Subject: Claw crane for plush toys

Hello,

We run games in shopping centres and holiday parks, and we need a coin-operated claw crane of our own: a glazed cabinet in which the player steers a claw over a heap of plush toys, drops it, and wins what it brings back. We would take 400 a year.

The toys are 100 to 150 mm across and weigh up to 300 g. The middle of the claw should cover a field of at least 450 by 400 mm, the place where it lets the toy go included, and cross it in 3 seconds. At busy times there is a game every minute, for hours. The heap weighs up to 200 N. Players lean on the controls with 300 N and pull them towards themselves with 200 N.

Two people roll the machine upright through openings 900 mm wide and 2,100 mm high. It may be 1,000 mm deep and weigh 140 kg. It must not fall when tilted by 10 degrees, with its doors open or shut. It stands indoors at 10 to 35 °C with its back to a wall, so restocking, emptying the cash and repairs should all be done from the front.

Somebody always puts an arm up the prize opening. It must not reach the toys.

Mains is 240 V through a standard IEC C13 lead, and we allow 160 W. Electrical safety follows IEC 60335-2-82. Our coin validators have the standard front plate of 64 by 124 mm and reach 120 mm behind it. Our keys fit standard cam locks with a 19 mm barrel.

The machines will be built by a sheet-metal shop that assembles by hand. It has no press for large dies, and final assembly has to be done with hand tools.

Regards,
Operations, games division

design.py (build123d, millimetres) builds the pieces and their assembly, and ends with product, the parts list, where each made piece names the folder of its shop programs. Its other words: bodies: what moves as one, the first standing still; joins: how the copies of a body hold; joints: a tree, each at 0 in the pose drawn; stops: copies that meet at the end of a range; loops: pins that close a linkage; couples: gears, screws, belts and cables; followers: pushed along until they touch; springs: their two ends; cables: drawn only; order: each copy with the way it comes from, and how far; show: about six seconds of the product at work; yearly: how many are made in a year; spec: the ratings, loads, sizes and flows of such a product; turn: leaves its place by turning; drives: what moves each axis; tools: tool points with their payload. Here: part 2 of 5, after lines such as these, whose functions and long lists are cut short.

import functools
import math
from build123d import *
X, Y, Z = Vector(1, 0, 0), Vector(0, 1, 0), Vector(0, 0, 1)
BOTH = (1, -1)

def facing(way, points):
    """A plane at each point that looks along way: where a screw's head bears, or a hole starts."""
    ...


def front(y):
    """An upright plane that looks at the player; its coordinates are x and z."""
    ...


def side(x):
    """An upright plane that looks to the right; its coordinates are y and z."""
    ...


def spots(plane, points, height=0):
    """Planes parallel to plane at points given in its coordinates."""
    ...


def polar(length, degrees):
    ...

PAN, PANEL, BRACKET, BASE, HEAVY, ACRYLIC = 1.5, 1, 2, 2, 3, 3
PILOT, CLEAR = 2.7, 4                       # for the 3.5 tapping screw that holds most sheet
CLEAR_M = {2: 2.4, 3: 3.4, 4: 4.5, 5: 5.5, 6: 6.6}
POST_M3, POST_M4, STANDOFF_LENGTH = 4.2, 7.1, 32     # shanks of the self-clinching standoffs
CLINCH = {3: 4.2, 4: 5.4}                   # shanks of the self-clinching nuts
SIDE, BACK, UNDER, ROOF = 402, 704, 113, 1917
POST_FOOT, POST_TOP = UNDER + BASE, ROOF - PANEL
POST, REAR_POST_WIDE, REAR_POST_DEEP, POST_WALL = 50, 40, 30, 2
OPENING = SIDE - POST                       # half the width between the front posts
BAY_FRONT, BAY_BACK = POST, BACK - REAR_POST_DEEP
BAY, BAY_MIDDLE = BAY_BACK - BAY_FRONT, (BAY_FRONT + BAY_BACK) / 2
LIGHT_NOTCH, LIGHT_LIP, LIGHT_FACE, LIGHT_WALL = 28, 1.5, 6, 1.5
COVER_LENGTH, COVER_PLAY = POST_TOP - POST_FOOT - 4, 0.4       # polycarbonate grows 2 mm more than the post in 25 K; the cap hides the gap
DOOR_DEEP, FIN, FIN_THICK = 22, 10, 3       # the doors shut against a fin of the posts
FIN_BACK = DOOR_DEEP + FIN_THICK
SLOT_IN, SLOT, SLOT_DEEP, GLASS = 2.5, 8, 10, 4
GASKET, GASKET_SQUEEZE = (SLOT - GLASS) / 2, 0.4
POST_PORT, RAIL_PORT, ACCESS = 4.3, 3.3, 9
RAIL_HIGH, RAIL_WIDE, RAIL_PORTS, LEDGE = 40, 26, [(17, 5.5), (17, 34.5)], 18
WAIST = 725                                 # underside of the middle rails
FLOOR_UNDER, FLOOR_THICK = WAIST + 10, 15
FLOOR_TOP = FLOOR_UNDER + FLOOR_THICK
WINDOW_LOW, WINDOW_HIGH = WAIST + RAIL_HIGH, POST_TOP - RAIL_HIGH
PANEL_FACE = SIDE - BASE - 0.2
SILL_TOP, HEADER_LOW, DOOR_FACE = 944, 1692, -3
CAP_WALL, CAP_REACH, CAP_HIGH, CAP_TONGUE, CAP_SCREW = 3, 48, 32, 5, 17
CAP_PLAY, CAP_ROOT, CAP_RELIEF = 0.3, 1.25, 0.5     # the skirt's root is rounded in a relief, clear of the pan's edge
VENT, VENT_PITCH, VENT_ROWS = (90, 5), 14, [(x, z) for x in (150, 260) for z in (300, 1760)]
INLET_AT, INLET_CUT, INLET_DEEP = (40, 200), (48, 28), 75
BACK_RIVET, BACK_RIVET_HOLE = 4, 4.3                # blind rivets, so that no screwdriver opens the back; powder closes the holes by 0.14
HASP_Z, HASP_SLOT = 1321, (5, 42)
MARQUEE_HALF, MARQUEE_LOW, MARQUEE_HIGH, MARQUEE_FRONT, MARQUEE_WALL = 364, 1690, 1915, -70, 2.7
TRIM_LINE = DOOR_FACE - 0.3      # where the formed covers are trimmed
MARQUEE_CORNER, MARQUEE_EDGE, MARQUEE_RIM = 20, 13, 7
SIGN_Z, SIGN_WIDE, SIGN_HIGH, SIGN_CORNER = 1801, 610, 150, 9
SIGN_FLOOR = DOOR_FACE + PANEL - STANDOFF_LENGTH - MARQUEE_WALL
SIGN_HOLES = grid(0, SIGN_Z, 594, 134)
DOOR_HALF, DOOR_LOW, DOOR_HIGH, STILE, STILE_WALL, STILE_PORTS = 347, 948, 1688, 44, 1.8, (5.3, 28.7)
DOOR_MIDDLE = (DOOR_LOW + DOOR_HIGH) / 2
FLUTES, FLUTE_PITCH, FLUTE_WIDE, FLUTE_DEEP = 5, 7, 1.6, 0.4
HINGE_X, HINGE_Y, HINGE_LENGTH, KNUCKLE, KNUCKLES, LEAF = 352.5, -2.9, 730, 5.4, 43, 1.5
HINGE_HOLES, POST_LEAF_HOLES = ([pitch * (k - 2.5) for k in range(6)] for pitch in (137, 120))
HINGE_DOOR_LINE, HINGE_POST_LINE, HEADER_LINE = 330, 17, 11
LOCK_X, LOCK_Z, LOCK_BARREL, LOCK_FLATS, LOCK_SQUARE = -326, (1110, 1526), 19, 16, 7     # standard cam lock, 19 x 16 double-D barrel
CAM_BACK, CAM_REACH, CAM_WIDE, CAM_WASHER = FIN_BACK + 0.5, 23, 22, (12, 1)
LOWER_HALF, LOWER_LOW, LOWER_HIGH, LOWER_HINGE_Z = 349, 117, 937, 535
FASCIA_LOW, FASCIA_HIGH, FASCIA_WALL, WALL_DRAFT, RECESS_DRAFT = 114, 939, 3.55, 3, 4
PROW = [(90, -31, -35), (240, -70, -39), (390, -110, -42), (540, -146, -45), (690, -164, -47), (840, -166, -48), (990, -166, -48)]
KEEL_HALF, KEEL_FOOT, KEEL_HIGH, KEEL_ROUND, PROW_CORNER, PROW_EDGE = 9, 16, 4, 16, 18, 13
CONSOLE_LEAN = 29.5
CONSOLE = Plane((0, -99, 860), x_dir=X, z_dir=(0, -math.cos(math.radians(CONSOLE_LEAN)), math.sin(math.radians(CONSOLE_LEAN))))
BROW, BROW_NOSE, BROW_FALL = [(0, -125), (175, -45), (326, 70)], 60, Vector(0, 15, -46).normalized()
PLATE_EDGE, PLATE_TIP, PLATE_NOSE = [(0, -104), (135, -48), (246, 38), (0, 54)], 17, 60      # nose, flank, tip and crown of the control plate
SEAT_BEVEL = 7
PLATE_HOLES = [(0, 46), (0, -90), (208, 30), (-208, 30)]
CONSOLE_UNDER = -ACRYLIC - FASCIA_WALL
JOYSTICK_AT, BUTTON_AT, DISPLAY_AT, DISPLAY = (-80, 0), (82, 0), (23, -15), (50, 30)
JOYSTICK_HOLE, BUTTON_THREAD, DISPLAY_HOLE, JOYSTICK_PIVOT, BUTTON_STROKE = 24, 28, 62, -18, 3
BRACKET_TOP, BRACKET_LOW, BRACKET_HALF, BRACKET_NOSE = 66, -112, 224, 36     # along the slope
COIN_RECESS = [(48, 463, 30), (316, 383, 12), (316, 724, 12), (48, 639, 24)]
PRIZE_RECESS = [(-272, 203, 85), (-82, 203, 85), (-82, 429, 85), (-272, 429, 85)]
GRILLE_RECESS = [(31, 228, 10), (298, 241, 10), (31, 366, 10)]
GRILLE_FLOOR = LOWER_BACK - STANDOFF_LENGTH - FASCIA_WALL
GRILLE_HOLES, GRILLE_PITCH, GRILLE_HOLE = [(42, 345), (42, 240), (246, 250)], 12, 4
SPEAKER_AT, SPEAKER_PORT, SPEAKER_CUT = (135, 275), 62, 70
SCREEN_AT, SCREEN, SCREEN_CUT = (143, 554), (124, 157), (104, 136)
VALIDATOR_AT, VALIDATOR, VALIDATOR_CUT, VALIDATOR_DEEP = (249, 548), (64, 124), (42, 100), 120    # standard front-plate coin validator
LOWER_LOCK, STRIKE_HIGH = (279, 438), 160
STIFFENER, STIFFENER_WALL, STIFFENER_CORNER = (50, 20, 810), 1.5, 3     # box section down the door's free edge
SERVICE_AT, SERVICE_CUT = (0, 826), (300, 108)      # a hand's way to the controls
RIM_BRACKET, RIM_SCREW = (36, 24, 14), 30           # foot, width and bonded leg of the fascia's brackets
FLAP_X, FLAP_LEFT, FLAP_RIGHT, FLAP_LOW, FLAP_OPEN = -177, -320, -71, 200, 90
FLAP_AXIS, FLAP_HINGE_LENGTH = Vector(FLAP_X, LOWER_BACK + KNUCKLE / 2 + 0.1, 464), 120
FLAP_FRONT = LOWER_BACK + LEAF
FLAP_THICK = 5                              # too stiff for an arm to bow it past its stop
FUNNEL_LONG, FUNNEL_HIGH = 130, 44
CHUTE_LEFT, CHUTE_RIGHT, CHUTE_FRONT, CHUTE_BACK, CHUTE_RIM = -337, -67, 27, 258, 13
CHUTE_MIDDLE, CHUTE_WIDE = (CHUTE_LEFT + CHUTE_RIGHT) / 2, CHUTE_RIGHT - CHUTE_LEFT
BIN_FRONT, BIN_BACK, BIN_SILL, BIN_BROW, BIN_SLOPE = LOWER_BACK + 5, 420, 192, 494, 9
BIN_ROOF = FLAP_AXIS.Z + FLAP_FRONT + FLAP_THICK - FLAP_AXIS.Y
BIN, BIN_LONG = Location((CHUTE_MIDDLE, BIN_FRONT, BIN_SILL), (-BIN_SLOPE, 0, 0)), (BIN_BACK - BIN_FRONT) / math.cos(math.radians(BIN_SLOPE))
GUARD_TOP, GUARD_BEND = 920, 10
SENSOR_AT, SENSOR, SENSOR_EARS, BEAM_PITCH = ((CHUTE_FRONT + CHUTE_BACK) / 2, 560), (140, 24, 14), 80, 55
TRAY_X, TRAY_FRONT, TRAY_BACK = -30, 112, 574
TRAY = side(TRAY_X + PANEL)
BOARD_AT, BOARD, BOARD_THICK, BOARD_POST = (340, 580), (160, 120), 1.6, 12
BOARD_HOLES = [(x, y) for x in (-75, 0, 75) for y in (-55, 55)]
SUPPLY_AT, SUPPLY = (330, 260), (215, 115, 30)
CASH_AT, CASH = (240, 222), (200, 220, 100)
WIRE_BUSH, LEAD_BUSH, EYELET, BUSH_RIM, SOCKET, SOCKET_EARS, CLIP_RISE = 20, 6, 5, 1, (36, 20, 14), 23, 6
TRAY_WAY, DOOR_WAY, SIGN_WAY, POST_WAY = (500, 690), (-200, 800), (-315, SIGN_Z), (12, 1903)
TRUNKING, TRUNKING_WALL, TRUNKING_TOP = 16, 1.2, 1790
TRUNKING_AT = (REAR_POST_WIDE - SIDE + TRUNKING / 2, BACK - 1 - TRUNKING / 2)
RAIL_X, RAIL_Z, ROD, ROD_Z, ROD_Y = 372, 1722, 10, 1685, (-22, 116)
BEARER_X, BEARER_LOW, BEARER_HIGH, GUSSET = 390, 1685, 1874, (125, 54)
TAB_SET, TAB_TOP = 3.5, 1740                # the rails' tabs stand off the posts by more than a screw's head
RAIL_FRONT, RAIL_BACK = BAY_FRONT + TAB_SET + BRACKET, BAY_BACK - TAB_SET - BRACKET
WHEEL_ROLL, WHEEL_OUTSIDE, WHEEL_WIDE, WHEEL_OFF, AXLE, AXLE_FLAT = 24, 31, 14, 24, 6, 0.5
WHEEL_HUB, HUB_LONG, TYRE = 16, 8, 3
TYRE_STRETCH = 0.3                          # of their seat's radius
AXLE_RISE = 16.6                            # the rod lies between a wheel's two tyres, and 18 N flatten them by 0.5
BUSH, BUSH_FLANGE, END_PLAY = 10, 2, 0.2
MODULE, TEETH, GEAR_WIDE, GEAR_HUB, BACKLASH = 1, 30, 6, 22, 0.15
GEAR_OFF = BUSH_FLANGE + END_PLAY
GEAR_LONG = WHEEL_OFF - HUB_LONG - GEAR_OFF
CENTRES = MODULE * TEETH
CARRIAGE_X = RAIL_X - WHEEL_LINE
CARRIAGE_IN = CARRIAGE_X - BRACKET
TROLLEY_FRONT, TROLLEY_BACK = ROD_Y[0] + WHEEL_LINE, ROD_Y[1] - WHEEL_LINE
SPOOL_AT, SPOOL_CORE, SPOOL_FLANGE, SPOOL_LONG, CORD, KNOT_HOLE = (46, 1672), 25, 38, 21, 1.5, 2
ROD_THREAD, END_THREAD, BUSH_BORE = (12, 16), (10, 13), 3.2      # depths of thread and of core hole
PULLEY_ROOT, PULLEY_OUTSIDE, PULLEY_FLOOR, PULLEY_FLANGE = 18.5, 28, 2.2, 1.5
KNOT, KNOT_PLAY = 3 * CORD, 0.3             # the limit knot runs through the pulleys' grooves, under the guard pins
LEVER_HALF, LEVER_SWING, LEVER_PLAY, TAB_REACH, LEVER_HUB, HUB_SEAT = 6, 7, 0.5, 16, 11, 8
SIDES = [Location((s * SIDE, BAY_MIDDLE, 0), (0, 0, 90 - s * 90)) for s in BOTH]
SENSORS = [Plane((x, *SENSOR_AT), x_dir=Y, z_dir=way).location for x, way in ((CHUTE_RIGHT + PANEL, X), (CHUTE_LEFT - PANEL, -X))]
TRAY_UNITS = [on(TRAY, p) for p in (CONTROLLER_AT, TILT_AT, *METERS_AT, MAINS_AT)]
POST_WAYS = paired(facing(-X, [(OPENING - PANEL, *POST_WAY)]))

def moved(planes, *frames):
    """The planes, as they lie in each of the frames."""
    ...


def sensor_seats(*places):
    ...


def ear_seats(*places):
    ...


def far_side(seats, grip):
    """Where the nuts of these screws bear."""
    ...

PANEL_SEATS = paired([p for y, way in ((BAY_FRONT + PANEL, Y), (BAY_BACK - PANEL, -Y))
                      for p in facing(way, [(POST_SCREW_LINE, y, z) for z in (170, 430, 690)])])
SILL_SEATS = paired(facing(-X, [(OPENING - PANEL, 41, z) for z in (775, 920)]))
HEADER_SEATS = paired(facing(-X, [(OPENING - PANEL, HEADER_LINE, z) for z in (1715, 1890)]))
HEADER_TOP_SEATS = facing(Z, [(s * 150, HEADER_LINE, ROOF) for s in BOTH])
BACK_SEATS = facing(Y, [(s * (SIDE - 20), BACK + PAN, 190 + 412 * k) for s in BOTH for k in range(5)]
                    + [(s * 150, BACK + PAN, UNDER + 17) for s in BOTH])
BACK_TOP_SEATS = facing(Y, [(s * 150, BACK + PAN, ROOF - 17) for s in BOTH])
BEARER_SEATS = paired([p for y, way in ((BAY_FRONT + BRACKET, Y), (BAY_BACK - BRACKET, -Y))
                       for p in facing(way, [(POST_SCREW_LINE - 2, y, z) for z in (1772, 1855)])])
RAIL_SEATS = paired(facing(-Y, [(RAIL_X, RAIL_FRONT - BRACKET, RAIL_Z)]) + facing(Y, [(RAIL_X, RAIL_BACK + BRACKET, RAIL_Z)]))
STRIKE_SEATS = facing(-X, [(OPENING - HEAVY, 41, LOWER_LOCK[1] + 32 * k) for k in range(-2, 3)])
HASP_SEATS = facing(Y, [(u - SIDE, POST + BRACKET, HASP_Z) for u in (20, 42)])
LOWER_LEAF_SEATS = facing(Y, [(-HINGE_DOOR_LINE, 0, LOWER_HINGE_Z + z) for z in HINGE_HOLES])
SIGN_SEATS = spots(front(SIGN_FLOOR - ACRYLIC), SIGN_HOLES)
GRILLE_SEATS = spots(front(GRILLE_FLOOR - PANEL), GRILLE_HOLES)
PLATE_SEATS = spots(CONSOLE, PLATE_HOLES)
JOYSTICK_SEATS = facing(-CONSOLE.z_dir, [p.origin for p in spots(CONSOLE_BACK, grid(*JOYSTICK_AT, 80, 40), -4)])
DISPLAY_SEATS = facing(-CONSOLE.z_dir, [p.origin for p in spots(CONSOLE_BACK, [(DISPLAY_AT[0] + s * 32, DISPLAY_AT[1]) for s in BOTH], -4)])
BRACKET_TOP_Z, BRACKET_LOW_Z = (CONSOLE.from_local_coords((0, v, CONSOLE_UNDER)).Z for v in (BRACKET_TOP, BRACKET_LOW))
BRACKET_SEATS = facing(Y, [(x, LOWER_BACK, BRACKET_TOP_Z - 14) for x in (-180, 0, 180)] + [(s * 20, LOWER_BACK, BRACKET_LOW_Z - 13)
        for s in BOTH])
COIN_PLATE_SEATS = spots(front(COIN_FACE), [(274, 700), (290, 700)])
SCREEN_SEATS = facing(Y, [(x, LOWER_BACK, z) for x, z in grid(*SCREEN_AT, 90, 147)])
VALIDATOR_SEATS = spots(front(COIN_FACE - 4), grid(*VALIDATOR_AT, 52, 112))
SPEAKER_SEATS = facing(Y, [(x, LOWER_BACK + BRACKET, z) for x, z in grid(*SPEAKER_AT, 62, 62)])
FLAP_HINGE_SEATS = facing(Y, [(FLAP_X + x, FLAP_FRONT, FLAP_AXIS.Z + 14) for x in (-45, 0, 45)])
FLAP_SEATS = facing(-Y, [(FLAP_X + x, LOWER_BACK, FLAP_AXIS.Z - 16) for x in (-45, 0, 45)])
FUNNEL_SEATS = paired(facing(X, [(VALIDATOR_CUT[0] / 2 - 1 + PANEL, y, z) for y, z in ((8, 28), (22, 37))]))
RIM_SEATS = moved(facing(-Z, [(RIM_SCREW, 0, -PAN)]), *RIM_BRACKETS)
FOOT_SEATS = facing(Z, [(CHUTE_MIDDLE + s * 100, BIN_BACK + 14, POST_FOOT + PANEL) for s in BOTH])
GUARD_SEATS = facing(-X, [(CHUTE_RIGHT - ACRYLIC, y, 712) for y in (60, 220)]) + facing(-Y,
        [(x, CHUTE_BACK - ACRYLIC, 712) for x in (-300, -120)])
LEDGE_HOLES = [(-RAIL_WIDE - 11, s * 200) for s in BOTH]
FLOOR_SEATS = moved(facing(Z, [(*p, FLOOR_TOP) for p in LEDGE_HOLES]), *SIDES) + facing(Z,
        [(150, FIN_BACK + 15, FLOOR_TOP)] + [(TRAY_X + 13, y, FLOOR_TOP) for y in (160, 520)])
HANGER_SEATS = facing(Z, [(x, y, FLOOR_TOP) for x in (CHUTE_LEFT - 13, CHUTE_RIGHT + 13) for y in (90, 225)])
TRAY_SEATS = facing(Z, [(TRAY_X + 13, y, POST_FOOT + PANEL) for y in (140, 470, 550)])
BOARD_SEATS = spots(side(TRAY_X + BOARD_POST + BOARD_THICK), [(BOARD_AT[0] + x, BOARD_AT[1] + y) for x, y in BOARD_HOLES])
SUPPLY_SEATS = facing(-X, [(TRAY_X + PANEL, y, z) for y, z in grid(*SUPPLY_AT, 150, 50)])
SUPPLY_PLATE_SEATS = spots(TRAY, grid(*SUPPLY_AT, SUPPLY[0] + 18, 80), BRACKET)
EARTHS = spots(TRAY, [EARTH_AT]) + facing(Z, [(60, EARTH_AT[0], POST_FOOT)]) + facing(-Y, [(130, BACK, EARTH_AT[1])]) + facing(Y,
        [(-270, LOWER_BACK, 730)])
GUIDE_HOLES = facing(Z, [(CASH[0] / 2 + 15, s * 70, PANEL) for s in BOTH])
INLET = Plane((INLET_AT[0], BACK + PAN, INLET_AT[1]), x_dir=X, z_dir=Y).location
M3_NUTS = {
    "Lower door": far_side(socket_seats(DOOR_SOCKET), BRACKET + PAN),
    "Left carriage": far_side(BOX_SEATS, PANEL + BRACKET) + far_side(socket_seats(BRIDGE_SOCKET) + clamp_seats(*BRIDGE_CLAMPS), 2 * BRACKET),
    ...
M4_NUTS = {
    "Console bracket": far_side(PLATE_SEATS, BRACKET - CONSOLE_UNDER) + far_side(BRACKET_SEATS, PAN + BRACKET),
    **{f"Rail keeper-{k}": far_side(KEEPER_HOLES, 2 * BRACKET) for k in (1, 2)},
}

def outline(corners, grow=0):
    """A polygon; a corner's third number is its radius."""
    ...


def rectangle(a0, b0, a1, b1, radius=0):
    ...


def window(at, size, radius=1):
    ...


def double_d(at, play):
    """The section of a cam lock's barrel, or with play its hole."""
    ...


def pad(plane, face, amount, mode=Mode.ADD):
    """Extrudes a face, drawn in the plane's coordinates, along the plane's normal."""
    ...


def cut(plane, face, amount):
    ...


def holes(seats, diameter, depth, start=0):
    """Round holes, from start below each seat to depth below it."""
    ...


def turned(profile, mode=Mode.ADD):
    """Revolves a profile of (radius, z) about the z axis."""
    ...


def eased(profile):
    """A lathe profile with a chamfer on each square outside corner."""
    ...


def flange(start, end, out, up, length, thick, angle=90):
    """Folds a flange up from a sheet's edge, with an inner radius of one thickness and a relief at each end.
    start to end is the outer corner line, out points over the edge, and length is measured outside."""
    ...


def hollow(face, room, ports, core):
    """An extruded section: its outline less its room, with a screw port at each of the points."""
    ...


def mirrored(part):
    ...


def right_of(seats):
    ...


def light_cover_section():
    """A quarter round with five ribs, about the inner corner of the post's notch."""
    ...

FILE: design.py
def make_light_cover():
    with BuildPart() as cover:
        pad(Plane.XY, light_cover_section(), COVER_LENGTH)
    return cover.part


def cap_skirt(lean):
    """The section of a cap's skirt, where its draft has taken lean off each face."""
    n, reach = LIGHT_NOTCH, CAP_REACH - lean
    outer, inner = lean - CAP_WALL, -CAP_PLAY - lean
    return outline([(reach, outer), (reach, inner), (inner, inner, n - inner), (inner, reach), (outer, reach), (outer, outer, n - outer)])


def cap_plate(edge):
    """The outline of a cap's plate, with its two outer sides at edge."""
    return outline([(CAP_REACH, edge), (CAP_REACH, 22), (36, 22, 3), (22, 36, 3), (22, CAP_REACH), (edge, CAP_REACH),
                    (edge, edge, LIGHT_NOTCH - edge)])


def make_post_cap():
    """z = 0 bears on the pan; x and y run along the post's two outer faces."""
    high, floor = CAP_HIGH + CAP_TONGUE - CAP_WALL, Plane.XY.offset(-CAP_RELIEF)
    with BuildPart() as cap:
        pad(Plane.XY, cap_plate(-CAP_WALL), -CAP_WALL)
        fillet(cap.faces().sort_by(Axis.Z)[0].edges().filter_by(lambda e: min(e.center().X, e.center().Y) < 10 and max(e.center().X,
                e.center().Y) < CAP_REACH - 1), CAP_WALL - CAP_RELIEF)
        split(bisect_by=floor, keep=Keep.BOTTOM)
        loft([floor * cap_skirt(0), Plane.XY.offset(high) * cap_skirt(high * math.tan(math.radians(0.8)))], ruled=True)
        inside = cap.faces().filter_by(Plane.XY).sort_by(Axis.Z)[1]
        fillet(inside.edges().filter_by(lambda e: min(e.center().X, e.center().Y) < 10 and max(e.center().X, e.center().Y) < CAP_REACH - 1),
               CAP_ROOT)
        loft([floor * cap_plate(CAP_ROOT), Plane.XY * cap_plate(CAP_ROOT + 4 * CAP_RELIEF)], ruled=True)
        step = outline([(20, high), (25, high - CAP_TONGUE), (CAP_REACH, high - CAP_TONGUE), (CAP_REACH, high)])
        cut(front(5), step, 10)
        cut(side(-5), step, 10)
        holes(facing(Z, [(CAP_SCREW, CAP_SCREW, 0)]), CLEAR, CAP_WALL)
    return cap.part


def side_rail_section():
    """-x runs inward from the cabinet's side; the slot takes the glass and the ledge the prize floor."""
    w, slot, ledge = POST_WALL, SLOT_IN + SLOT, FLOOR_UNDER - WAIST
    outer = [(0, 0, 1), (RAIL_WIDE, 0, 1), (RAIL_WIDE, ledge - w), (RAIL_WIDE + LEDGE, ledge - w), (RAIL_WIDE + LEDGE, ledge),
             (RAIL_WIDE, ledge), (RAIL_WIDE, RAIL_HIGH, 1), (slot, RAIL_HIGH),
             (slot, RAIL_HIGH - SLOT_DEEP), (SLOT_IN, RAIL_HIGH - SLOT_DEEP), (SLOT_IN, RAIL_HIGH), (0, RAIL_HIGH, 1)]
    room = [(w, w), (RAIL_WIDE - w, w), (RAIL_WIDE - w, RAIL_HIGH - SLOT_DEEP - w), (w, RAIL_HIGH - SLOT_DEEP - w)]
    placed = lambda points: [(-u, h, *r) for u, h, *r in points]
    return hollow(outline(placed(outer)), outline(placed(room)), placed(RAIL_PORTS), RAIL_PORT)


def make_side_rail():
    with BuildPart() as rail:
        pad(front(BAY / 2), side_rail_section(), BAY)
        holes(facing(Z, [(*p, FLOOR_UNDER - WAIST) for p in LEDGE_HOLES]), PILOT, POST_WALL)
    return rail.part


def make_side_panel():
    face, low = PANEL_FACE - SIDE, UNDER + 5
    with BuildPart() as panel:
        pad(side(face), rectangle(-BAY / 2, low, BAY / 2, WAIST), -PANEL)
        for s in BOTH:
            flange((face, s * BAY / 2, low), (face, s * BAY / 2, WAIST - 2.5 * PANEL), s * Y, -X, 30, PANEL)
        flange((face, 2.5 * PANEL - BAY / 2, WAIST), (face, BAY / 2 - 2.5 * PANEL, WAIST), Z, -X, 22, PANEL)
        holes(moved(right_of(PANEL_SEATS), SIDES[0].inverse()), CLEAR, PANEL)
    return panel.part


def make_back_wall():
    """Its weight also keeps the cabinet from tipping forward when the doors stand open."""
    with BuildPart() as wall:
        pad(front(BACK), rectangle(3 - SIDE, UNDER + 3, SIDE - 3, ROOF - 3, 3), -PAN)
        holes(BACK_SEATS, BACK_RIVET_HOLE, PAN)
        holes(BACK_TOP_SEATS, CLEAR, PAN)
        holes(M3_NUTS["Back wall"], CLINCH[3], PAN)
        with BuildSketch(front(BACK)):  # vents
            with Locations(*VENT_ROWS):
                with GridLocations(0, VENT_PITCH, 1, 6):
                    SlotOverall(*VENT)
        extrude(amount=-PAN, mode=Mode.SUBTRACT)
        cut(front(BACK), window(INLET_AT, INLET_CUT), -PAN)
        holes(ear_seats(INLET), PILOT, 4)
        holes(EARTHS[2:3], 4, PAN)
    return wall.part


def make_sill():
    """Keeps the prizes in behind the lower door, and carries the front of the floor."""
    low, lip = FLOOR_UNDER - PANEL, OPENING - FIN - 1
    with BuildPart() as sill:
        pad(front(FIN_BACK), rectangle(-OPENING, low, OPENING, SILL_TOP), -PANEL)
        for s in BOTH:
            flange((s * OPENING, FIN_BACK, FLOOR_TOP + 3), (s * OPENING, FIN_BACK, SILL_TOP - 6), s * X, Y, POST - FIN_BACK - 1, PANEL)
        flange((-lip, FIN_BACK + PANEL, SILL_TOP), (lip, FIN_BACK + PANEL, SILL_TOP), Z, -Y, FIN_BACK, PANEL)
        flange((0, FIN_BACK, low), (lip - 10, FIN_BACK, low), -Z, Y, 24, PANEL)
        holes(SILL_SEATS, CLEAR, PANEL)
        holes(FLOOR_SEATS, PILOT, 20)
    return sill.part


def make_header():
    inset = 2.5 * PANEL
    with BuildPart() as header:
        pad(front(DOOR_FACE), rectangle(-OPENING, HEADER_LOW, OPENING, POST_TOP), -PANEL)
        for s, z in zip(BOTH, (POST_TOP, HEADER_LOW)):
            flange((s * OPENING, DOOR_FACE, HEADER_LOW + inset), (s * OPENING, DOOR_FACE, POST_TOP - inset), s * X, Y,
                   DOOR_DEEP - DOOR_FACE - 1, PANEL)
            flange((inset - OPENING, DOOR_FACE, z), (OPENING - inset, DOOR_FACE, z), s * Z, Y, DOOR_DEEP - DOOR_FACE - 1, PANEL)
        holes(HEADER_SEATS, CLEAR, PANEL)
        holes(HEADER_TOP_SEATS, PILOT, 4)
        holes(spots(front(DOOR_FACE), SIGN_HOLES), POST_M4, PANEL)
        holes(spots(front(DOOR_FACE), [SIGN_WAY]), WIRE_BUSH, PANEL)
        holes(POST_WAYS, LEAD_BUSH + 1, PANEL)
    return header.part


def make_hasp_tab():
    with BuildPart() as tab:
        pad(front(POST), outline([(-388, HASP_Z - 27, 3), (-335, HASP_Z - 27, 3), (-335, HASP_Z - 17, 1), (-314, HASP_Z - 17, 4),
                                  (-314, HASP_Z + 17, 4), (-335, HASP_Z + 17, 1), (-335, HASP_Z + 27, 3), (-388, HASP_Z + 27, 3)]),
            -BRACKET)
        holes(HASP_SEATS, CLEAR, BRACKET)
        holes(spots(front(POST), [(-324, HASP_Z)]), 8, BRACKET)
    return tab.part


def drafted(face_at, y0, y1, degrees):
    """A solid between two upright planes; face_at(grow) gives its outline, which grows toward y1."""
    with BuildPart() as body:
        loft([front(y0) * face_at(0), front(y1) * face_at(abs(y1 - y0) * math.tan(math.radians(degrees)))], ruled=True)
    return body.part


@functools.cache
def marquee_body(inset):
    """The marquee's outside, or with its wall as inset the tool that it is formed on."""
    rim = [(s * MARQUEE_HALF, z, MARQUEE_CORNER) for s, z in ((-1, MARQUEE_LOW), (1, MARQUEE_LOW), (1, MARQUEE_HIGH), (-1, MARQUEE_HIGH))]
    well = [(s * (SIGN_WIDE / 2 + 3), SIGN_Z + k * (SIGN_HIGH / 2 + 3), SIGN_CORNER + 3) for s, k in ((-1, -1), (1, -1), (1, 1), (-1, 1))]
    flare = 12 * math.tan(math.radians(WALL_DRAFT))
    shell = drafted(lambda grow: outline(rim, flare - inset + grow), DOOR_FACE + 12, MARQUEE_FRONT + inset, -WALL_DRAFT)
    recess = drafted(lambda grow: outline(well, inset * 0.87 + grow), SIGN_FLOOR + inset, MARQUEE_FRONT - 5, 8)
    with BuildPart() as body:
        add(shell)
        fillet(body.faces().sort_by(Axis.Y)[0].edges(), MARQUEE_EDGE - inset)
        add(recess, mode=Mode.SUBTRACT)
        fillet(body.faces().sort_by(Axis.Y)[0].inner_wires()[0].edges(), MARQUEE_RIM - inset)
        fillet(body.faces().filter_by(Plane.XZ).sort_by(Axis.Y)[1].edges(), 2.5 + inset / 3)
    return body.part


def make_marquee():
    outside, inside = marquee_body(0), marquee_body(MARQUEE_WALL)
    with BuildPart() as marquee:
        add(outside)
        add(inside, mode=Mode.SUBTRACT)
        split(bisect_by=front(TRIM_LINE), keep=Keep.TOP)
        holes(SIGN_SEATS, 5.5, 8)
    return marquee.part


def make_marquee_sign():
    with BuildPart() as sign:
        pad(front(SIGN_FLOOR), window((0, SIGN_Z), (SIGN_WIDE, SIGN_HIGH), SIGN_CORNER), ACRYLIC)
        holes(SIGN_SEATS, 5.5, ACRYLIC)
    return sign.part


def pane(wide, high):
    """Toughened glass for a clear opening of that size; it stands on its gasket."""
    lap = SLOT_DEEP - GASKET
    with BuildPart() as glass:
        Box(wide + 2 * lap, GLASS, high + 2 * lap)
    return glass.part


def gasket(wide, high):
    """U-shaped glazing channel, wrapped round a pane and drawn at its free width."""
    with BuildPart() as channel:
        Box(wide + 2 * SLOT_DEEP, SLOT + 2 * GASKET_SQUEEZE, high + 2 * SLOT_DEEP)
        Box(wide, 2 * SLOT, high, mode=Mode.SUBTRACT)
        Box(wide + 2 * (SLOT_DEEP - GASKET), GLASS, high + 2 * (SLOT_DEEP - GASKET), mode=Mode.SUBTRACT)
    return channel.part


def make_side_glass():
    return pane(BAY, WINDOW_HIGH - WINDOW_LOW)


def make_side_gasket():
    return gasket(BAY, WINDOW_HIGH - WINDOW_LOW)


# ---- Glazed door
def door_section():
    """x runs from the frame's outer edge to the glass slot; the front is fluted."""
    w, near, far = STILE_WALL, (DOOR_DEEP - SLOT) / 2, (DOOR_DEEP + SLOT) / 2
    flutes = [(STILE / 2 + FLUTE_PITCH * (k - (FLUTES - 1) / 2) + s * FLUTE_WIDE / 2, FLUTE_DEEP * (s == 0))
              for k in range(FLUTES) for s in (-1, 0, 1)]
    outer = [(0, 0, 1), *flutes, (STILE, 0, 1), (STILE, near), (STILE - SLOT_DEEP, near), (STILE - SLOT_DEEP, far), (STILE, far),
             (STILE, DOOR_DEEP, 1), (0, DOOR_DEEP, 1)]
    neck = STILE - SLOT_DEEP - w
    room = [(w, w), (STILE - w, w), (STILE - w, near - w), (neck, near - w), (neck, far + w), (STILE - w, far + w),
            (STILE - w, DOOR_DEEP - w), (w, DOOR_DEEP - w)]
    return hollow(outline(outer), outline(room), [(a, DOOR_DEEP / 2) for a in STILE_PORTS], PILOT)


def frame_member(length):
    """A length of the door's extrusion, mitred at both ends."""
    pad(Plane.XY.offset(-length / 2), door_section(), length)
    for s in BOTH:
        split(bisect_by=Plane((0, 0, s * length / 2), z_dir=(1, 0, s)), keep=Keep.BOTTOM)


STILE_CORNER_HOLES = facing(-X, [(0, DOOR_DEEP / 2, s * (DOOR_HIGH - DOOR_MIDDLE - a)) for a in STILE_PORTS for s in BOTH])
STILE_HINGE_HOLES = facing(-Y, [(DOOR_HALF - HINGE_DOOR_LINE, 0, z) for z in HINGE_HOLES])
STILE_LOCKS = [(DOOR_HALF + LOCK_X, z - DOOR_MIDDLE) for z in LOCK_Z]
STILE_LOCK_HOLES = facing(Y, [(x, DOOR_DEEP, z) for x, z in STILE_LOCKS])
STILE_HASP = (DOOR_HALF + LOCK_X - 3, HASP_Z - DOOR_MIDDLE)


def make_hinge_stile():
    with BuildPart() as stile:
        frame_member(DOOR_HIGH - DOOR_LOW)
        holes(STILE_CORNER_HOLES, CLEAR, STILE - SLOT_DEEP)
        holes(STILE_HINGE_HOLES, PILOT, 3)
    return stile.part


def make_lock_stile():
    with BuildPart() as stile:
        frame_member(DOOR_HIGH - DOOR_LOW)
        holes(STILE_CORNER_HOLES, CLEAR, STILE - SLOT_DEEP)
        holes(STILE_LOCK_HOLES, LOCK_BARREL + 0.2, DOOR_DEEP - STILE_WALL)
        for at in STILE_LOCKS:
            cut(front(0), double_d(at, 0.2), -STILE_WALL)
        with BuildSketch(front(0)):  # a slot for a padlock hasp, which is not fitted
            with Locations(STILE_HASP):
                SlotOverall(HASP_SLOT[1], HASP_SLOT[0], rotation=90)
        extrude(amount=-3, mode=Mode.SUBTRACT)
    return stile.part


def make_door_rail():
    with BuildPart() as rail:
        frame_member(2 * DOOR_HALF)
    return rail.part


def make_door_glass():
    return pane(2 * (DOOR_HALF - STILE), DOOR_HIGH - DOOR_LOW - 2 * STILE)


def make_door_gasket():
    return gasket(2 * (DOOR_HALF - STILE), DOOR_HIGH - DOOR_LOW - 2 * STILE)


def make_lock_cam():
    with BuildPart() as tongue:
        with BuildSketch():
            with Locations(((CAM_REACH - CAM_WIDE / 2) / 2, 0)):
                RectangleRounded(CAM_REACH + CAM_WIDE / 2, CAM_WIDE, 8)
            Rectangle(LOCK_SQUARE + 0.2, LOCK_SQUARE + 0.2, mode=Mode.SUBTRACT)
        extrude(amount=-HEAVY)
    return tongue.part


def make_lock_strike():  # reaches from the right post to the lower door's cam
    tip, low, high = LOWER_LOCK[0] + CAM_REACH - 8, LOWER_LOCK[1] - STRIKE_HIGH / 2, LOWER_LOCK[1] + STRIKE_HIGH / 2
    with BuildPart() as strike:
        pad(front(FIN_BACK), outline([(tip, low, 10), (OPENING, low), (OPENING, high), (tip, high, 10)]), -HEAVY)
        flange((OPENING, FIN_BACK, low), (OPENING, FIN_BACK, high), X, Y, POST - FIN_BACK - 1, HEAVY)
        holes(STRIKE_SEATS, CLEAR, HEAVY)
    return strike.part


# ---- Lower door
def make_lower_door():
    """The steel door behind the fascia; its left edge lies on the piano hinge."""
    inset, deep, face = 2.5 * PAN, DOOR_DEEP - DOOR_FACE, front(DOOR_FACE)
    with BuildPart() as door:
        pad(face, rectangle(-LOWER_HALF, LOWER_LOW, LOWER_HALF, LOWER_HIGH), -PAN)
        flange((LOWER_HALF, DOOR_FACE, LOWER_LOW + inset), (LOWER_HALF, DOOR_FACE, LOWER_HIGH - inset), X, Y, deep, PAN)
        for s, z in zip(BOTH, (LOWER_HIGH, LOWER_LOW)):
            flange((-LOWER_HALF, DOOR_FACE, z), (LOWER_HALF - inset, DOOR_FACE, z), s * Z, Y, deep, PAN)
        for opening in (outline(PRIZE_RECESS, PAN), window(SCREEN_AT, SCREEN_CUT), window(VALIDATOR_AT, VALIDATOR_CUT),
                        window(SERVICE_AT, SERVICE_CUT, 20)):
            cut(face, opening, -PAN)
        for points, diameter in (([SPEAKER_AT], SPEAKER_CUT), ([LOWER_LOCK], LOCK_BARREL + 0.2), ([DOOR_WAY], 16), (GRILLE_HOLES, POST_M4)):
            holes(spots(face, points), diameter, PAN)
        holes(LOWER_LEAF_SEATS + COIN_PLATE_SEATS + SPEAKER_SEATS + FLAP_HINGE_SEATS, PILOT, 6)
        holes(BRACKET_SEATS + VALIDATOR_SEATS, CLEAR_M[4], 8)
        holes(SCREEN_SEATS, CLEAR_M[3], PAN)
        holes(RIM_SEATS, CLEAR, PAN)
        holes(far_side(FLAP_SEATS, 0), 8, PAN)
        holes(M3_NUTS["Lower door"], CLINCH[3], PAN)
        holes(EARTHS[3:], 4, PAN)
    return door.part


def make_door_stiffener():
    wide, deep, long = STIFFENER
    with BuildPart() as tube:
        with BuildSketch():
            RectangleRounded(wide, deep, STIFFENER_CORNER)
            offset(amount=-STIFFENER_WALL, mode=Mode.SUBTRACT)
        extrude(amount=long / 2, both=True)
    return tube.part


def make_fascia_bracket():  # bonded inside the fascia's rim and screwed from behind the door
    foot, wide, leg = RIM_BRACKET
    with BuildPart() as bracket:
        pad(Plane.XY, rectangle(0, -wide / 2, foot, wide / 2), PANEL)
        flange((0, -wide / 2, 0), (0, wide / 2, 0), -X, Z, leg, PANEL, 90 + WALL_DRAFT)
        holes(facing(-Z, [(RIM_SCREW, 0, 0)]), PILOT, PANEL)
    return bracket.part


def prow_section(z, keel, edge, inset):
    """A level section of the fascia: two crowned wings that meet in a raised keel."""
    lean, flip = math.tan(math.radians(WALL_DRAFT)), lambda p: (-p[0], p[1])
    crest, foot, corner = (KEEL_HALF, keel), (KEEL_FOOT, keel + KEEL_HIGH), (LOWER_HALF + (edge - DOOR_FACE) * lean, edge)
    crown, back = ((foot[0] + corner[0]) / 2, (foot[1] + edge) / 2 - 4 - (edge - keel) / 25), (LOWER_HALF + (15 - DOOR_FACE) * lean, 15)
    with BuildSketch() as section:
        with BuildLine():
            Polyline(flip(foot), flip(crest), crest, foot)
            ThreePointArc(foot, crown, corner)
            Polyline(corner, back, flip(back), flip(corner))
            ThreePointArc(flip(corner), flip(crown), flip(foot))
        make_face()
        fillet([v for v in section.vertices() if abs(v.X) > KEEL_FOOT + 1 and v.Y < 0], PROW_CORNER)
        if inset:
            offset(amount=-inset, kind=Kind.INTERSECTION)
        fillet([v for v in section.vertices() if abs(v.X) < KEEL_HALF + 1], KEEL_ROUND - inset)
    return Plane.XY.offset(z) * section.sketch.face()


def brow(inset):
    """The V-shaped brow under the console, which falls back into the wings."""
    nose, flank, tip = BROW
    with BuildSketch() as section:
        with BuildLine():
            ThreePointArc(nose, flank, tip)
            Line(tip, (-tip[0], tip[1]))
            ThreePointArc((-tip[0], tip[1]), (-flank[0], flank[1]), nose)
        make_face()
        fillet(section.vertices().sort_by(Axis.Y)[0], BROW_NOSE)
        if inset:
            offset(amount=-inset, kind=Kind.INTERSECTION)
    with BuildPart() as body:
        pad(Plane(CONSOLE.origin, x_dir=X, z_dir=-BROW_FALL).offset(110), section.sketch.face(), -330)
        split(bisect_by=front(-40), keep=Keep.TOP)
    return body.part


def control_outline(grow=0):
    nose, flank, tip, crown = PLATE_EDGE
    with BuildSketch() as sketch:
        with BuildLine():
            ThreePointArc(nose, flank, tip)
            ThreePointArc(tip, crown, (-tip[0], tip[1]))
            ThreePointArc((-tip[0], tip[1]), (-flank[0], flank[1]), nose)
        make_face()
        fillet(sketch.vertices().group_by(Axis.Y)[-1], PLATE_TIP)
        fillet(sketch.vertices().sort_by(Axis.Y)[0], PLATE_NOSE)
        if grow:
            offset(amount=grow)
    return Face(Wire([Edge.make_three_point_arc(e @ 0, e @ 0.5, e @ 1) for e in sketch.edges()]))


@functools.cache
def fascia_body(inset):
    """The fascia's outside, or with its wall as inset the tool that it is formed on."""
    lean = math.tan(math.radians(WALL_DRAFT))
    sections, ridge = [prow_section(*row, inset) for row in PROW], brow(inset)
    wells = [(drafted(lambda grow: outline(corners,
                                           inset + grow + (DOOR_FACE - floor if floor > 0 else 0) * math.tan(math.radians(RECESS_DRAFT))),
                      floor + inset * (floor < 0), -200, RECESS_DRAFT), rim)
             for corners, floor, rim in ((COIN_RECESS, 20, 11), (PRIZE_RECESS, 20, 13), (GRILLE_RECESS, GRILLE_FLOOR, 6))]
    seat = [CONSOLE.offset(height - inset) * control_outline(1 + grow + inset / 4) for height, grow in ((-ACRYLIC, 0), (1, SEAT_BEVEL))]
    with BuildPart() as body:
        loft(sections)
        add(ridge)
        split(bisect_by=CONSOLE.offset(-inset), keep=Keep.BOTTOM)
        split(bisect_by=Plane((0, DOOR_FACE, FASCIA_HIGH - inset), z_dir=(0, -lean, 1)), keep=Keep.BOTTOM)
        split(bisect_by=Plane((0, DOOR_FACE, FASCIA_LOW + inset), z_dir=(0, lean, 1)), keep=Keep.TOP)
        console, top = body.faces().filter_by(CONSOLE)[0], body.faces().sort_by(Axis.Z)[-1]
        fillet(console.edges() + [e for e in top.edges() if e.center().Y < 5], PROW_EDGE - inset)
        fillet([e for e in body.faces().sort_by(Axis.Z)[0].edges() if e.center().Y < 5], PROW_EDGE - inset)
        for well, rim in wells:
            add(well, mode=Mode.SUBTRACT)
            fillet([e for e in body.edges(Select.LAST).filter_by(GeomType.BSPLINE) if e.bounding_box().max.Y < GRILLE_FLOOR - 2],
                   rim - inset)
        fillet(body.faces().filter_by(Plane.XZ).sort_by(Axis.Y)[0].edges(), 1.8 + inset * 0.7)
        loft(seat, ruled=True, mode=Mode.SUBTRACT)
    return body.part


FASCIA_HOLES = [(PLATE_SEATS + GRILLE_SEATS, 5.5), (spots(front(GRILLE_FLOOR - PANEL), [SPEAKER_AT]), SPEAKER_PORT),
                (spots(CONSOLE, [JOYSTICK_AT]), JOYSTICK_HOLE + 2),
                (spots(CONSOLE, [BUTTON_AT]), BUTTON_THREAD + 2), (spots(CONSOLE, [DISPLAY_AT]), DISPLAY_HOLE)]


def make_fascia():
    outside, inside = fascia_body(0), fascia_body(FASCIA_WALL)
    with BuildPart() as fascia:
        add(outside)
        add(inside, mode=Mode.SUBTRACT)
        split(bisect_by=front(TRIM_LINE), keep=Keep.TOP)
        for seats, diameter in FASCIA_HOLES:
            holes(seats, diameter, 8)
    return fascia.part


def control_holes(plane, depth):
    holes(spots(plane, [JOYSTICK_AT]), JOYSTICK_HOLE, depth)
    holes(spots(plane, [BUTTON_AT]), BUTTON_THREAD + 0.4, depth)
    cut(plane, window(DISPLAY_AT, DISPLAY), -depth)


def make_control_plate():
    with BuildPart() as plate:
        pad(Plane.XY, control_outline(), -ACRYLIC)
        control_holes(Plane.XY, ACRYLIC)
        holes(spots(Plane.XY, PLATE_HOLES), 5.5, ACRYLIC)
    return plate.part

def make_console_bracket():  # takes the player's hand into the door
    face, slope = CONSOLE.offset(CONSOLE_UNDER), CONSOLE.y_dir
    at = lambda x, v: face.from_local_coords((x, v, 0))
    half = [(BRACKET_NOSE, BRACKET_LOW), (BRACKET_NOSE, BRACKET_LOW + 16), (BRACKET_HALF, 18), (BRACKET_HALF, BRACKET_TOP)]
    with BuildPart() as bracket:
        pad(face, outline(half + [(-x, v) for x, v in half[::-1]]), -BRACKET)
        flange(at(-BRACKET_HALF, BRACKET_TOP), at(BRACKET_HALF, BRACKET_TOP), slope, -face.z_dir, DOOR_FACE - at(0, BRACKET_TOP).Y, BRACKET,
               90 - CONSOLE_LEAN)
        flange(at(-BRACKET_NOSE, BRACKET_LOW), at(BRACKET_NOSE, BRACKET_LOW), -slope, -face.z_dir, DOOR_FACE - at(0, BRACKET_LOW).Y,
               BRACKET, 90 + CONSOLE_LEAN)
        flange((-BRACKET_HALF, DOOR_FACE, BRACKET_TOP_Z), (BRACKET_HALF, DOOR_FACE, BRACKET_TOP_Z), Y, -Z, 24, BRACKET)
        flange((-BRACKET_NOSE, DOOR_FACE, BRACKET_LOW_Z + BRACKET), (BRACKET_NOSE, DOOR_FACE, BRACKET_LOW_Z + BRACKET), Y, -Z, 24, BRACKET)
        control_holes(face, BRACKET)
        holes(M4_NUTS["Console bracket"], CLINCH[4], BRACKET)
        holes(JOYSTICK_SEATS + DISPLAY_SEATS, 3, 9)
    return bracket.part


def make_coin_plate():
    with BuildPart() as plate:
        pad(front(DOOR_FACE), outline(COIN_RECESS, -1), PAN)
        for opening in (window(SCREEN_AT, SCREEN_CUT), window(VALIDATOR_AT, VALIDATOR_CUT), double_d(LOWER_LOCK, 0.2)):
            cut(front(DOOR_FACE), opening, PAN)
        holes(COIN_PLATE_SEATS, CLEAR, PAN)
        holes(VALIDATOR_SEATS, CLEAR_M[4], 8)
        holes(SCREEN_SEATS, CLEAR_M[3], 4)
    return plate.part


def grille_field():
    """Staggered holes that keep clear of the grille's rim and screws."""
    field, (x0, z0, _) = outline(GRILLE_RECESS, -9), GRILLE_RECESS[0]
    points = [(x0 + GRILLE_PITCH * (1 + i + k % 2 / 2), z0 + GRILLE_PITCH * (1 + k * 0.75)) for k in range(14) for i in range(20)]
    return [p for p in points if field.is_inside((*p, 0)) and all(math.dist(p, screw) > 9 for screw in GRILLE_HOLES)]


def make_speaker_grille():
    field = grille_field()
    with BuildPart() as grille:
        with BuildSketch(front(GRILLE_FLOOR)):
            add(outline(GRILLE_RECESS, -3))
            with Locations(*field):
                Circle(GRILLE_HOLE / 2, mode=Mode.SUBTRACT)
        extrude(amount=PANEL)
        holes(GRILLE_SEATS, CLEAR_M[4], PANEL)
    return grille.part


def make_prize_flap():
    with BuildPart() as flap:
        pad(front(FLAP_FRONT), rectangle(FLAP_LEFT, FLAP_LOW, FLAP_RIGHT, FLAP_AXIS.Z - 7, 5), -FLAP_THICK)
        holes(FLAP_SEATS, CLEAR_M[3], LEAF + FLAP_THICK)
    return flap.part


def make_coin_funnel():  # a spout from the validator to the cash box
    half = VALIDATOR_CUT[0] / 2 - 1 + PANEL
    with BuildPart() as funnel:
        pad(Plane.XY, rectangle(-half, 0, half, FUNNEL_LONG), PANEL)
        for s in BOTH:
            flange((s * half, 0, 0), (s * half, FUNNEL_LONG, 0), s * X, Z, FUNNEL_HIGH, PANEL)
        holes(FUNNEL_SEATS, CLEAR_M[3], PANEL)
    return funnel.part


# ---- Prize floor, chute and electrics tray
def floor_outline():
    edge, back, post, rear = SIDE - RAIL_WIDE - 0.5, BACK - 1, OPENING - 5, SIDE - REAR_POST_WIDE - 1
    near, r = FIN_BACK + 3, 5
    right = [(post, near), (post, POST + 3, r), (edge, POST + 3), (edge, BAY_BACK - 3), (rear, BAY_BACK - 3, r), (rear, back)]
    mouth = [(CHUTE_LEFT, POST + 3), (CHUTE_LEFT, CHUTE_BACK, r), (CHUTE_RIGHT, CHUTE_BACK, r), (CHUTE_RIGHT, near)]
    x, y = TRUNKING_AT[0] + TRUNKING / 2, TRUNKING_AT[1] - TRUNKING / 2
    loom_way = [(x, back), (x, y, r), (-rear, y)]
    return outline(right + loom_way + [(-x, *rest) for x, *rest in right[-2:1:-1]] + mouth)


def make_prize_floor():
    with BuildPart() as floor:
        pad(Plane.XY.offset(FLOOR_UNDER), floor_outline(), FLOOR_THICK)
        holes(FLOOR_SEATS + HANGER_SEATS, CLEAR, FLOOR_THICK)
    return floor.part


def chute_side(x, way):
    """A side of chute and bin. Its rims look outward and are spot-welded to the other walls, so that the inside is smooth."""
    top, gap, along = FLOOR_UNDER, CHUTE_RIM + 3, Plane(BIN).y_dir
    slope = lambda s: (BIN_FRONT + along.Y * s, BIN_SILL + along.Z * s)
    low = slope(BIN_LONG)[1]
    rims = [((CHUTE_FRONT, BIN_BROW + 5), (CHUTE_FRONT, top - 6), -Y), ((CHUTE_BACK, BIN_ROOF + gap), (CHUTE_BACK, top - 6), Y),
            ((CHUTE_BACK + gap, BIN_ROOF), (BIN_BACK - 8, BIN_ROOF), Z), ((BIN_BACK, low + 8), (BIN_BACK, BIN_ROOF - 8), Y),
            (slope(30), slope(BIN_LONG - 8), -Plane(BIN).z_dir)]
    with BuildPart() as wall:
        pad(side(x), outline([(CHUTE_FRONT, top), (CHUTE_FRONT, BIN_BROW), (BIN_FRONT, BIN_BROW), slope(0), slope(BIN_LONG),
                              (BIN_BACK, BIN_ROOF, 3), (CHUTE_BACK, BIN_ROOF), (CHUTE_BACK, top)]), way.X * PANEL)
        for start, end, out in rims:
            flange((x, *start), (x, *end), out, way, CHUTE_RIM, PANEL)
        flange((x, 70, top), (x, CHUTE_BACK - 15, top), Z, way, 20, PANEL)
        holes(GUARD_SEATS, PILOT, 5)
        holes(HANGER_SEATS, PILOT, 17)
        holes(sensor_seats(*SENSORS), 3, BRACKET + PANEL)
        holes(moved(facing(Z, [(k * BEAM_PITCH, 0, 0) for k in (-1, 0, 1)]), *SENSORS), 8, PANEL)
    return wall.part


def make_right_chute_side():
    return chute_side(CHUTE_RIGHT, X)


def make_left_chute_side():
    return chute_side(CHUTE_LEFT, -X)


def make_chute_back():  # steps back to roof the bin, and stands on the base
    left, right = CHUTE_LEFT - CHUTE_RIM, CHUTE_RIGHT + CHUTE_RIM
    with BuildPart() as back:
        pad(Plane.XY.offset(BIN_ROOF), rectangle(left, CHUTE_BACK, right, BIN_BACK + PANEL), PANEL)
        for y, z, out, up, length in ((CHUTE_BACK, BIN_ROOF, -Y, Z, FLOOR_UNDER - 0.5 - BIN_ROOF),
                                      (BIN_BACK + PANEL, BIN_ROOF + PANEL, Y, -Z, BIN_ROOF + PANEL - POST_FOOT),
                                      (BIN_BACK, POST_FOOT, -Z, Y, 24)):
            flange((left, y, z), (right, y, z), out, up, length, PANEL)
        holes(GUARD_SEATS[2:], PILOT, 5)
        holes(FOOT_SEATS, CLEAR, PANEL)
    return back.part


def make_chute_front():  # its foot closes the bin up to the door
    with BuildPart() as wall:
        pad(front(CHUTE_FRONT), rectangle(CHUTE_LEFT - CHUTE_RIM, BIN_BROW, CHUTE_RIGHT + CHUTE_RIM, FLOOR_UNDER - 2), PANEL)
        flange((CHUTE_LEFT - PANEL, CHUTE_FRONT, BIN_BROW), (CHUTE_RIGHT + PANEL, CHUTE_FRONT, BIN_BROW), -Z, -Y, CHUTE_FRONT - BIN_FRONT,
               PANEL)
    return wall.part


def make_chute_floor():  # its front edge is folded down, away from the player's hand
    narrow, wide, neck = CHUTE_WIDE / 2 + PANEL, CHUTE_WIDE / 2 + CHUTE_RIM, 28
    half = [(narrow, 0), (narrow, neck), (wide, neck), (wide, BIN_LONG - 0.5)]
    with BuildPart() as floor:
        pad(Plane.XY, outline(half + [(-x, y) for x, y in half[::-1]]), -PANEL)
        flange((-narrow, 0, 0), (narrow, 0, 0), -Y, -Z, 20, PANEL, 90 + BIN_SLOPE)
    return floor.part


def make_chute_guard():
    x, y, low = CHUTE_RIGHT, CHUTE_BACK, FLOOR_UNDER - 35
    with BuildPart() as guard:
        section = outline([(x, CHUTE_FRONT + 2), (x, y, GUARD_BEND + ACRYLIC), (CHUTE_LEFT + 6, y), (CHUTE_LEFT + 6, y - ACRYLIC),
                           (x - ACRYLIC, y - ACRYLIC, GUARD_BEND), (x - ACRYLIC, CHUTE_FRONT + 2)])
        pad(Plane.XY.offset(low), section, GUARD_TOP - low)
        fillet(guard.faces().sort_by(Axis.Z)[-1].edges().filter_by(lambda e: abs(e.length - ACRYLIC) < 0.01), 15)
        holes(GUARD_SEATS, CLEAR_M[4], ACRYLIC)
    return guard.part


def make_electrics_tray():  # also props the floor
    with BuildPart() as tray:
        pad(side(TRAY_X), rectangle(TRAY_FRONT, POST_FOOT, TRAY_BACK, FLOOR_UNDER), PANEL)
        for s, z in zip(BOTH, (FLOOR_UNDER, POST_FOOT)):
            flange((TRAY_X, TRAY_FRONT, z), (TRAY_X, TRAY_BACK, z), s * Z, X, 24, PANEL)
        holes(TRAY_SEATS, CLEAR, PANEL)
        holes(FLOOR_SEATS, PILOT, 17)
        holes(ear_seats(*TRAY_UNITS), PILOT, 4)
        holes(BOARD_SEATS, POST_M3, 15)
        holes(SUPPLY_PLATE_SEATS, PILOT, BRACKET + PANEL)
        # room for the supply's screw heads, and a driver's way to the prize sensor
        holes(spots(TRAY, [(p.origin.Y, p.origin.Z) for p in SUPPLY_SEATS + sensor_seats(SENSORS[0])[:1]]), 10, PANEL)
        holes(EARTHS[:1], 4, PANEL)
        holes(spots(TRAY, [TRAY_WAY]), WIRE_BUSH, PANEL)
    return tray.part


def make_supply_plate():  # lets the supply come off from the door's side
    with BuildPart() as plate:
        pad(TRAY, window(SUPPLY_AT, (SUPPLY[0] + 34, SUPPLY[1]), 5), BRACKET)
        holes(SUPPLY_SEATS, CLEAR_M[4], BRACKET)
        holes(SUPPLY_PLATE_SEATS, CLEAR, BRACKET)
    return plate.part


def make_main_board():
    with BuildPart() as board:
        pad(Plane.XY, window((0, 0), BOARD, 2), BOARD_THICK)
        holes(facing(-Z, [(*p, 0) for p in BOARD_HOLES]), 3.2, BOARD_THICK)
    return board.part


def make_cash_box():
    wide, deep, high = CASH[0] / 2, CASH[1] / 2, CASH[2]
    inset = 2.5 * PANEL
    with BuildPart() as box:
        pad(Plane.XY, rectangle(-wide, -deep, wide, deep), PANEL)
        for s in BOTH:
            flange((s * wide, inset - deep, 0), (s * wide, deep - inset, 0), s * X, Z, high, PANEL)
            flange((inset - wide, s * deep, 0), (wide - inset, s * deep, 0), s * Y, Z, high, PANEL)
        with BuildSketch(front(-deep)):
            with Locations((0, high - 25)):
                SlotOverall(80, 22)
        extrude(amount=-PANEL, mode=Mode.SUBTRACT)
    return box.part


def make_cash_box_guide():
    x = CASH[0] / 2 + 1
    with BuildPart() as guide:
        pad(Plane.XY, rectangle(x, -90, x + 24, 90), PANEL)
        flange((x, -90, 0), (x, 90, 0), -X, Z, 30, PANEL)
        holes(GUIDE_HOLES, CLEAR, PANEL)
    return guide.part


# ---- Gantry
def make_right_bearer():
    """Carries one rail between the posts, behind the top of the side glass; the rail's ends are screwed to its two lower tabs."""
    low, step, near, far = BEARER_LOW - GUSSET[1], TAB_TOP + 2.5 * BRACKET, BAY_FRONT + TAB_SET, BAY_BACK - TAB_SET
    with BuildPart() as bearer:
        pad(side(BEARER_X), outline([(near, BEARER_LOW), (BAY_BACK - 8 - GUSSET[0], BEARER_LOW), (far - 8, low), (far, low), (far, step),
                                     (BAY_BACK, step), (BAY_BACK, BEARER_HIGH), (BAY_FRONT, BEARER_HIGH), (BAY_FRONT, step), (near, step)]),
            -BRACKET)
        for y, out, z0, z1 in ((near, -Y, BEARER_LOW, TAB_TOP), (far, Y, low, TAB_TOP), (BAY_FRONT, -Y, step, BEARER_HIGH),
                               (BAY_BACK, Y, step, BEARER_HIGH)):
            flange((BEARER_X, y, z0), (BEARER_X, y, z1), out, -X, 30, BRACKET)
        holes(right_of(BEARER_SEATS), CLEAR, BRACKET)
        holes(right_of(RAIL_SEATS), CLEAR_M[5], BRACKET)
    return bearer.part


def make_left_bearer():
    return mirrored(make_right_bearer())


def rod(length):
    """A chromed bar, tapped at both ends."""
    with BuildPart() as bar:
        Cylinder(ROD / 2, length)
        for s in BOTH:
            for diameter, depth in zip((5, 4.2), ROD_THREAD):
                holes(facing(s * Z, [(0, 0, s * length / 2)]), diameter, depth)
    return bar.part


RAIL_LENGTH, AXLE_LEAD_IN = RAIL_BACK - RAIL_FRONT, 0.5
AXLE_LENGTHS = [plates + 2 * (WHEEL_OFF + WHEEL_WIDE) for plates in (2 * CARRIAGE_X, TROLLEY_BACK - TROLLEY_FRONT)]
FLAT_LONG = WHEEL_OFF + WHEEL_WIDE - GEAR_OFF - GEAR_WIDE


def make_gantry_rail():
    return rod(RAIL_LENGTH)


def make_bridge_rod():
    return rod(2 * CARRIAGE_IN)


def axle(length):
    """A drawn bar with a lead-in and a flat for the set screws at each end."""
    with BuildPart() as bar:
        Cylinder(AXLE / 2, length)
        chamfer(bar.edges().filter_by(GeomType.CIRCLE), AXLE_LEAD_IN)
        with Locations(*[(AXLE - AXLE_FLAT, 0, s * (length - FLAT_LONG) / 2) for s in BOTH]):
            Box(AXLE, AXLE, FLAT_LONG, mode=Mode.SUBTRACT)
    return bar.part


def make_cross_shaft():
    return axle(AXLE_LENGTHS[0])


def make_trolley_axle():
    return axle(AXLE_LENGTHS[1])


def lathe_piece(profile, set_screw=None):
    """A turned piece; set_screw is (z, diameter) of a tapped radial hole."""
    with BuildPart() as piece:
        turned(profile)
        if set_screw:
            holes(facing(-X, [(0, 0, set_screw[0])]), set_screw[1], 25)
    return piece.part


BORE, RUNNING_BORE = (AXLE + 0.05) / 2, (AXLE + 0.1) / 2
RIM, TREAD, TYRE_SEAT = WHEEL_OUTSIDE / 2, AXLE_RISE - ROD / 2, WHEEL_ROLL / 2 - TYRE + TYRE_STRETCH
GROOVE_FLOOR, GROOVE_MOUTH, TYRE_GROOVE = 2.1, 6, TYRE + 0.1        # half widths; a drive wheel's flanks clear the rod by 0.7
IDLER_PROFILE = eased([(RUNNING_BORE, 0), (RIM, 0), (RIM, WHEEL_WIDE / 2 - GROOVE_MOUTH),
                       *[(TREAD, WHEEL_WIDE / 2 - s * GROOVE_FLOOR) for s in BOTH],
                       (RIM, WHEEL_WIDE / 2 + GROOVE_MOUTH), (RIM, WHEEL_WIDE), (RUNNING_BORE, WHEEL_WIDE)])
DRIVE_WHEEL_PROFILE = eased([(BORE, -HUB_LONG), (WHEEL_HUB / 2, -HUB_LONG), (WHEEL_HUB / 2, 0), (RIM, 0),
                             (RIM, WHEEL_WIDE / 2 - GROOVE_MOUTH),
                             *[(TYRE_SEAT + rise, WHEEL_WIDE / 2 + s * TYRE_GROOVE)
                               for rise, s in ((TYRE / 2, -1), (0, -1), (0, 1), (TYRE / 2, 1))],
                             (RIM, WHEEL_WIDE / 2 + GROOVE_MOUTH), (RIM, WHEEL_WIDE), (BORE, WHEEL_WIDE)])
CLIP_AT, CLIP_GROOVE, CLIP_THICK = WHEEL_OFF + WHEEL_WIDE + END_PLAY, 5, 0.7       # DIN 6799 5
PIN_PROFILE = eased([(0, 0), (6, 0), (6, WHEEL_OFF - END_PLAY), (AXLE / 2, WHEEL_OFF - END_PLAY), (AXLE / 2, CLIP_AT),
                     (CLIP_GROOVE / 2, CLIP_AT), (CLIP_GROOVE / 2, CLIP_AT + CLIP_THICK + 0.05),
               (AXLE / 2, CLIP_AT + CLIP_THICK + 0.05), (AXLE / 2, CLIP_AT + 2), (AXLE / 2 - 0.5, CLIP_AT + 2.5), (0, CLIP_AT + 2.5)])
SPACER_PROFILE = eased([(RUNNING_BORE, 0), (5, 0), (5, GEAR_LONG), (RUNNING_BORE, GEAR_LONG)])
GEAR_PROFILE = eased([(BORE, 0), (CENTRES / 2 + MODULE, 0), (CENTRES / 2 + MODULE, GEAR_WIDE), (GEAR_HUB / 2, GEAR_WIDE),
                      (GEAR_HUB / 2, GEAR_LONG), (BORE, GEAR_LONG)])
SPOOL_PROFILE = eased([(BORE, 0), (SPOOL_FLANGE / 2, 0), (SPOOL_FLANGE / 2, 2), (SPOOL_CORE / 2, 2), (SPOOL_CORE / 2, 11),
                       (SPOOL_FLANGE / 2, 11), (SPOOL_FLANGE / 2, 13), (GEAR_HUB / 2, 13), (GEAR_HUB / 2, SPOOL_LONG), (BORE, SPOOL_LONG)])
CORD_PLANE = TROLLEY_FRONT - END_PLAY
PULLEY_GROOVE = KNOT + KNOT_PLAY
PULLEY_HUB, PULLEY_LONG = (CORD_PLANE + s * (PULLEY_GROOVE / 2 + PULLEY_FLANGE) for s in (-1, 1))
# half of the groove, from the rim down: a straight wall, then 45 degrees to the floor that centres the cord
PULLEY_FLANK = [(PULLEY_OUTSIDE, PULLEY_GROOVE), (PULLEY_ROOT + PULLEY_GROOVE - PULLEY_FLOOR, PULLEY_GROOVE), (PULLEY_ROOT, PULLEY_FLOOR)]
PULLEY_PROFILE = eased([(RUNNING_BORE, 0), (6, 0), (6, PULLEY_HUB), (PULLEY_OUTSIDE / 2, PULLEY_HUB),
                        *[(d / 2, CORD_PLANE - s * wide / 2) for s in BOTH for d, wide in PULLEY_FLANK[::s]],
                        (PULLEY_OUTSIDE / 2, PULLEY_LONG), (RUNNING_BORE, PULLEY_LONG)])
PULLEY_BUSH_LONG, BUSH_HEAD = 13, 1.5       # the pulleys and the levers' hubs turn on these bushes
PULLEY_BUSH_PROFILE = eased([(BUSH_BORE / 2, 0), (AXLE / 2, 0), (AXLE / 2, PULLEY_BUSH_LONG), (5, PULLEY_BUSH_LONG),
                             (5, PULLEY_BUSH_LONG + BUSH_HEAD), (BUSH_BORE / 2, PULLEY_BUSH_LONG + BUSH_HEAD)])
HUB_SHOULDER, HUB_END = LEVER_PLAY + PAN, PULLEY_BUSH_LONG - END_PLAY
LEVER_HUB_PROFILE = eased([(RUNNING_BORE, END_PLAY / 2), (HUB_SEAT / 2 + 0.02, END_PLAY / 2), (HUB_SEAT / 2 + 0.02, HUB_SHOULDER),
                           (LEVER_HUB / 2, HUB_SHOULDER), (LEVER_HUB / 2, HUB_END), (RUNNING_BORE, HUB_END)])
GEAR_SCREW, WHEEL_SCREW, SPOOL_SCREW = (10, 4), (-HUB_LONG / 2, 4), (17, 4)
KNOT_SEAT = Plane.XY.offset(13).shift_origin((-SPOOL_CORE / 2 - 2, 0, 13))


def make_idler_wheel():
    return lathe_piece(IDLER_PROFILE)


def make_drive_wheel():
    return lathe_piece(DRIVE_WHEEL_PROFILE, WHEEL_SCREW)


def make_idler_pin():
    with BuildPart() as pin:
        turned(PIN_PROFILE)
        for diameter, depth in zip((4, 3.3), END_THREAD):
            holes(facing(-Z, [(0, 0, 0)]), diameter, depth)
    return pin.part


def make_axle_spacer():
    return lathe_piece(SPACER_PROFILE)


def tooth_gap():
    """The room between two involute teeth of 20 degrees; a tooth stands on the x axis."""
    pitch = CENTRES / 2
    base, involute = pitch * math.cos(math.radians(20)), lambda a: math.degrees(math.tan(a) - a)
    half = lambda r: 90 / TEETH + math.degrees(BACKLASH / 2 / pitch) - involute(math.radians(20)) + involute(math.acos(min(base / r, 1)))
    radii, root = [base + (pitch + 1.1 * MODULE - base) * (k / 5) ** 1.5 for k in range(6)], pitch - 1.25 * MODULE
    with BuildSketch() as gap:
        with BuildLine():
            flanks = [Spline(*[polar(r, 180 / TEETH + s * half(r)) for r in radii]) for s in BOTH]
            Polyline(flanks[0] @ 0, *[polar(root, 180 / TEETH + s * half(base) * 0.8) for s in BOTH], flanks[1] @ 0)
            Line(flanks[0] @ 1, flanks[1] @ 1)
        make_face()
    return gap.sketch.face()
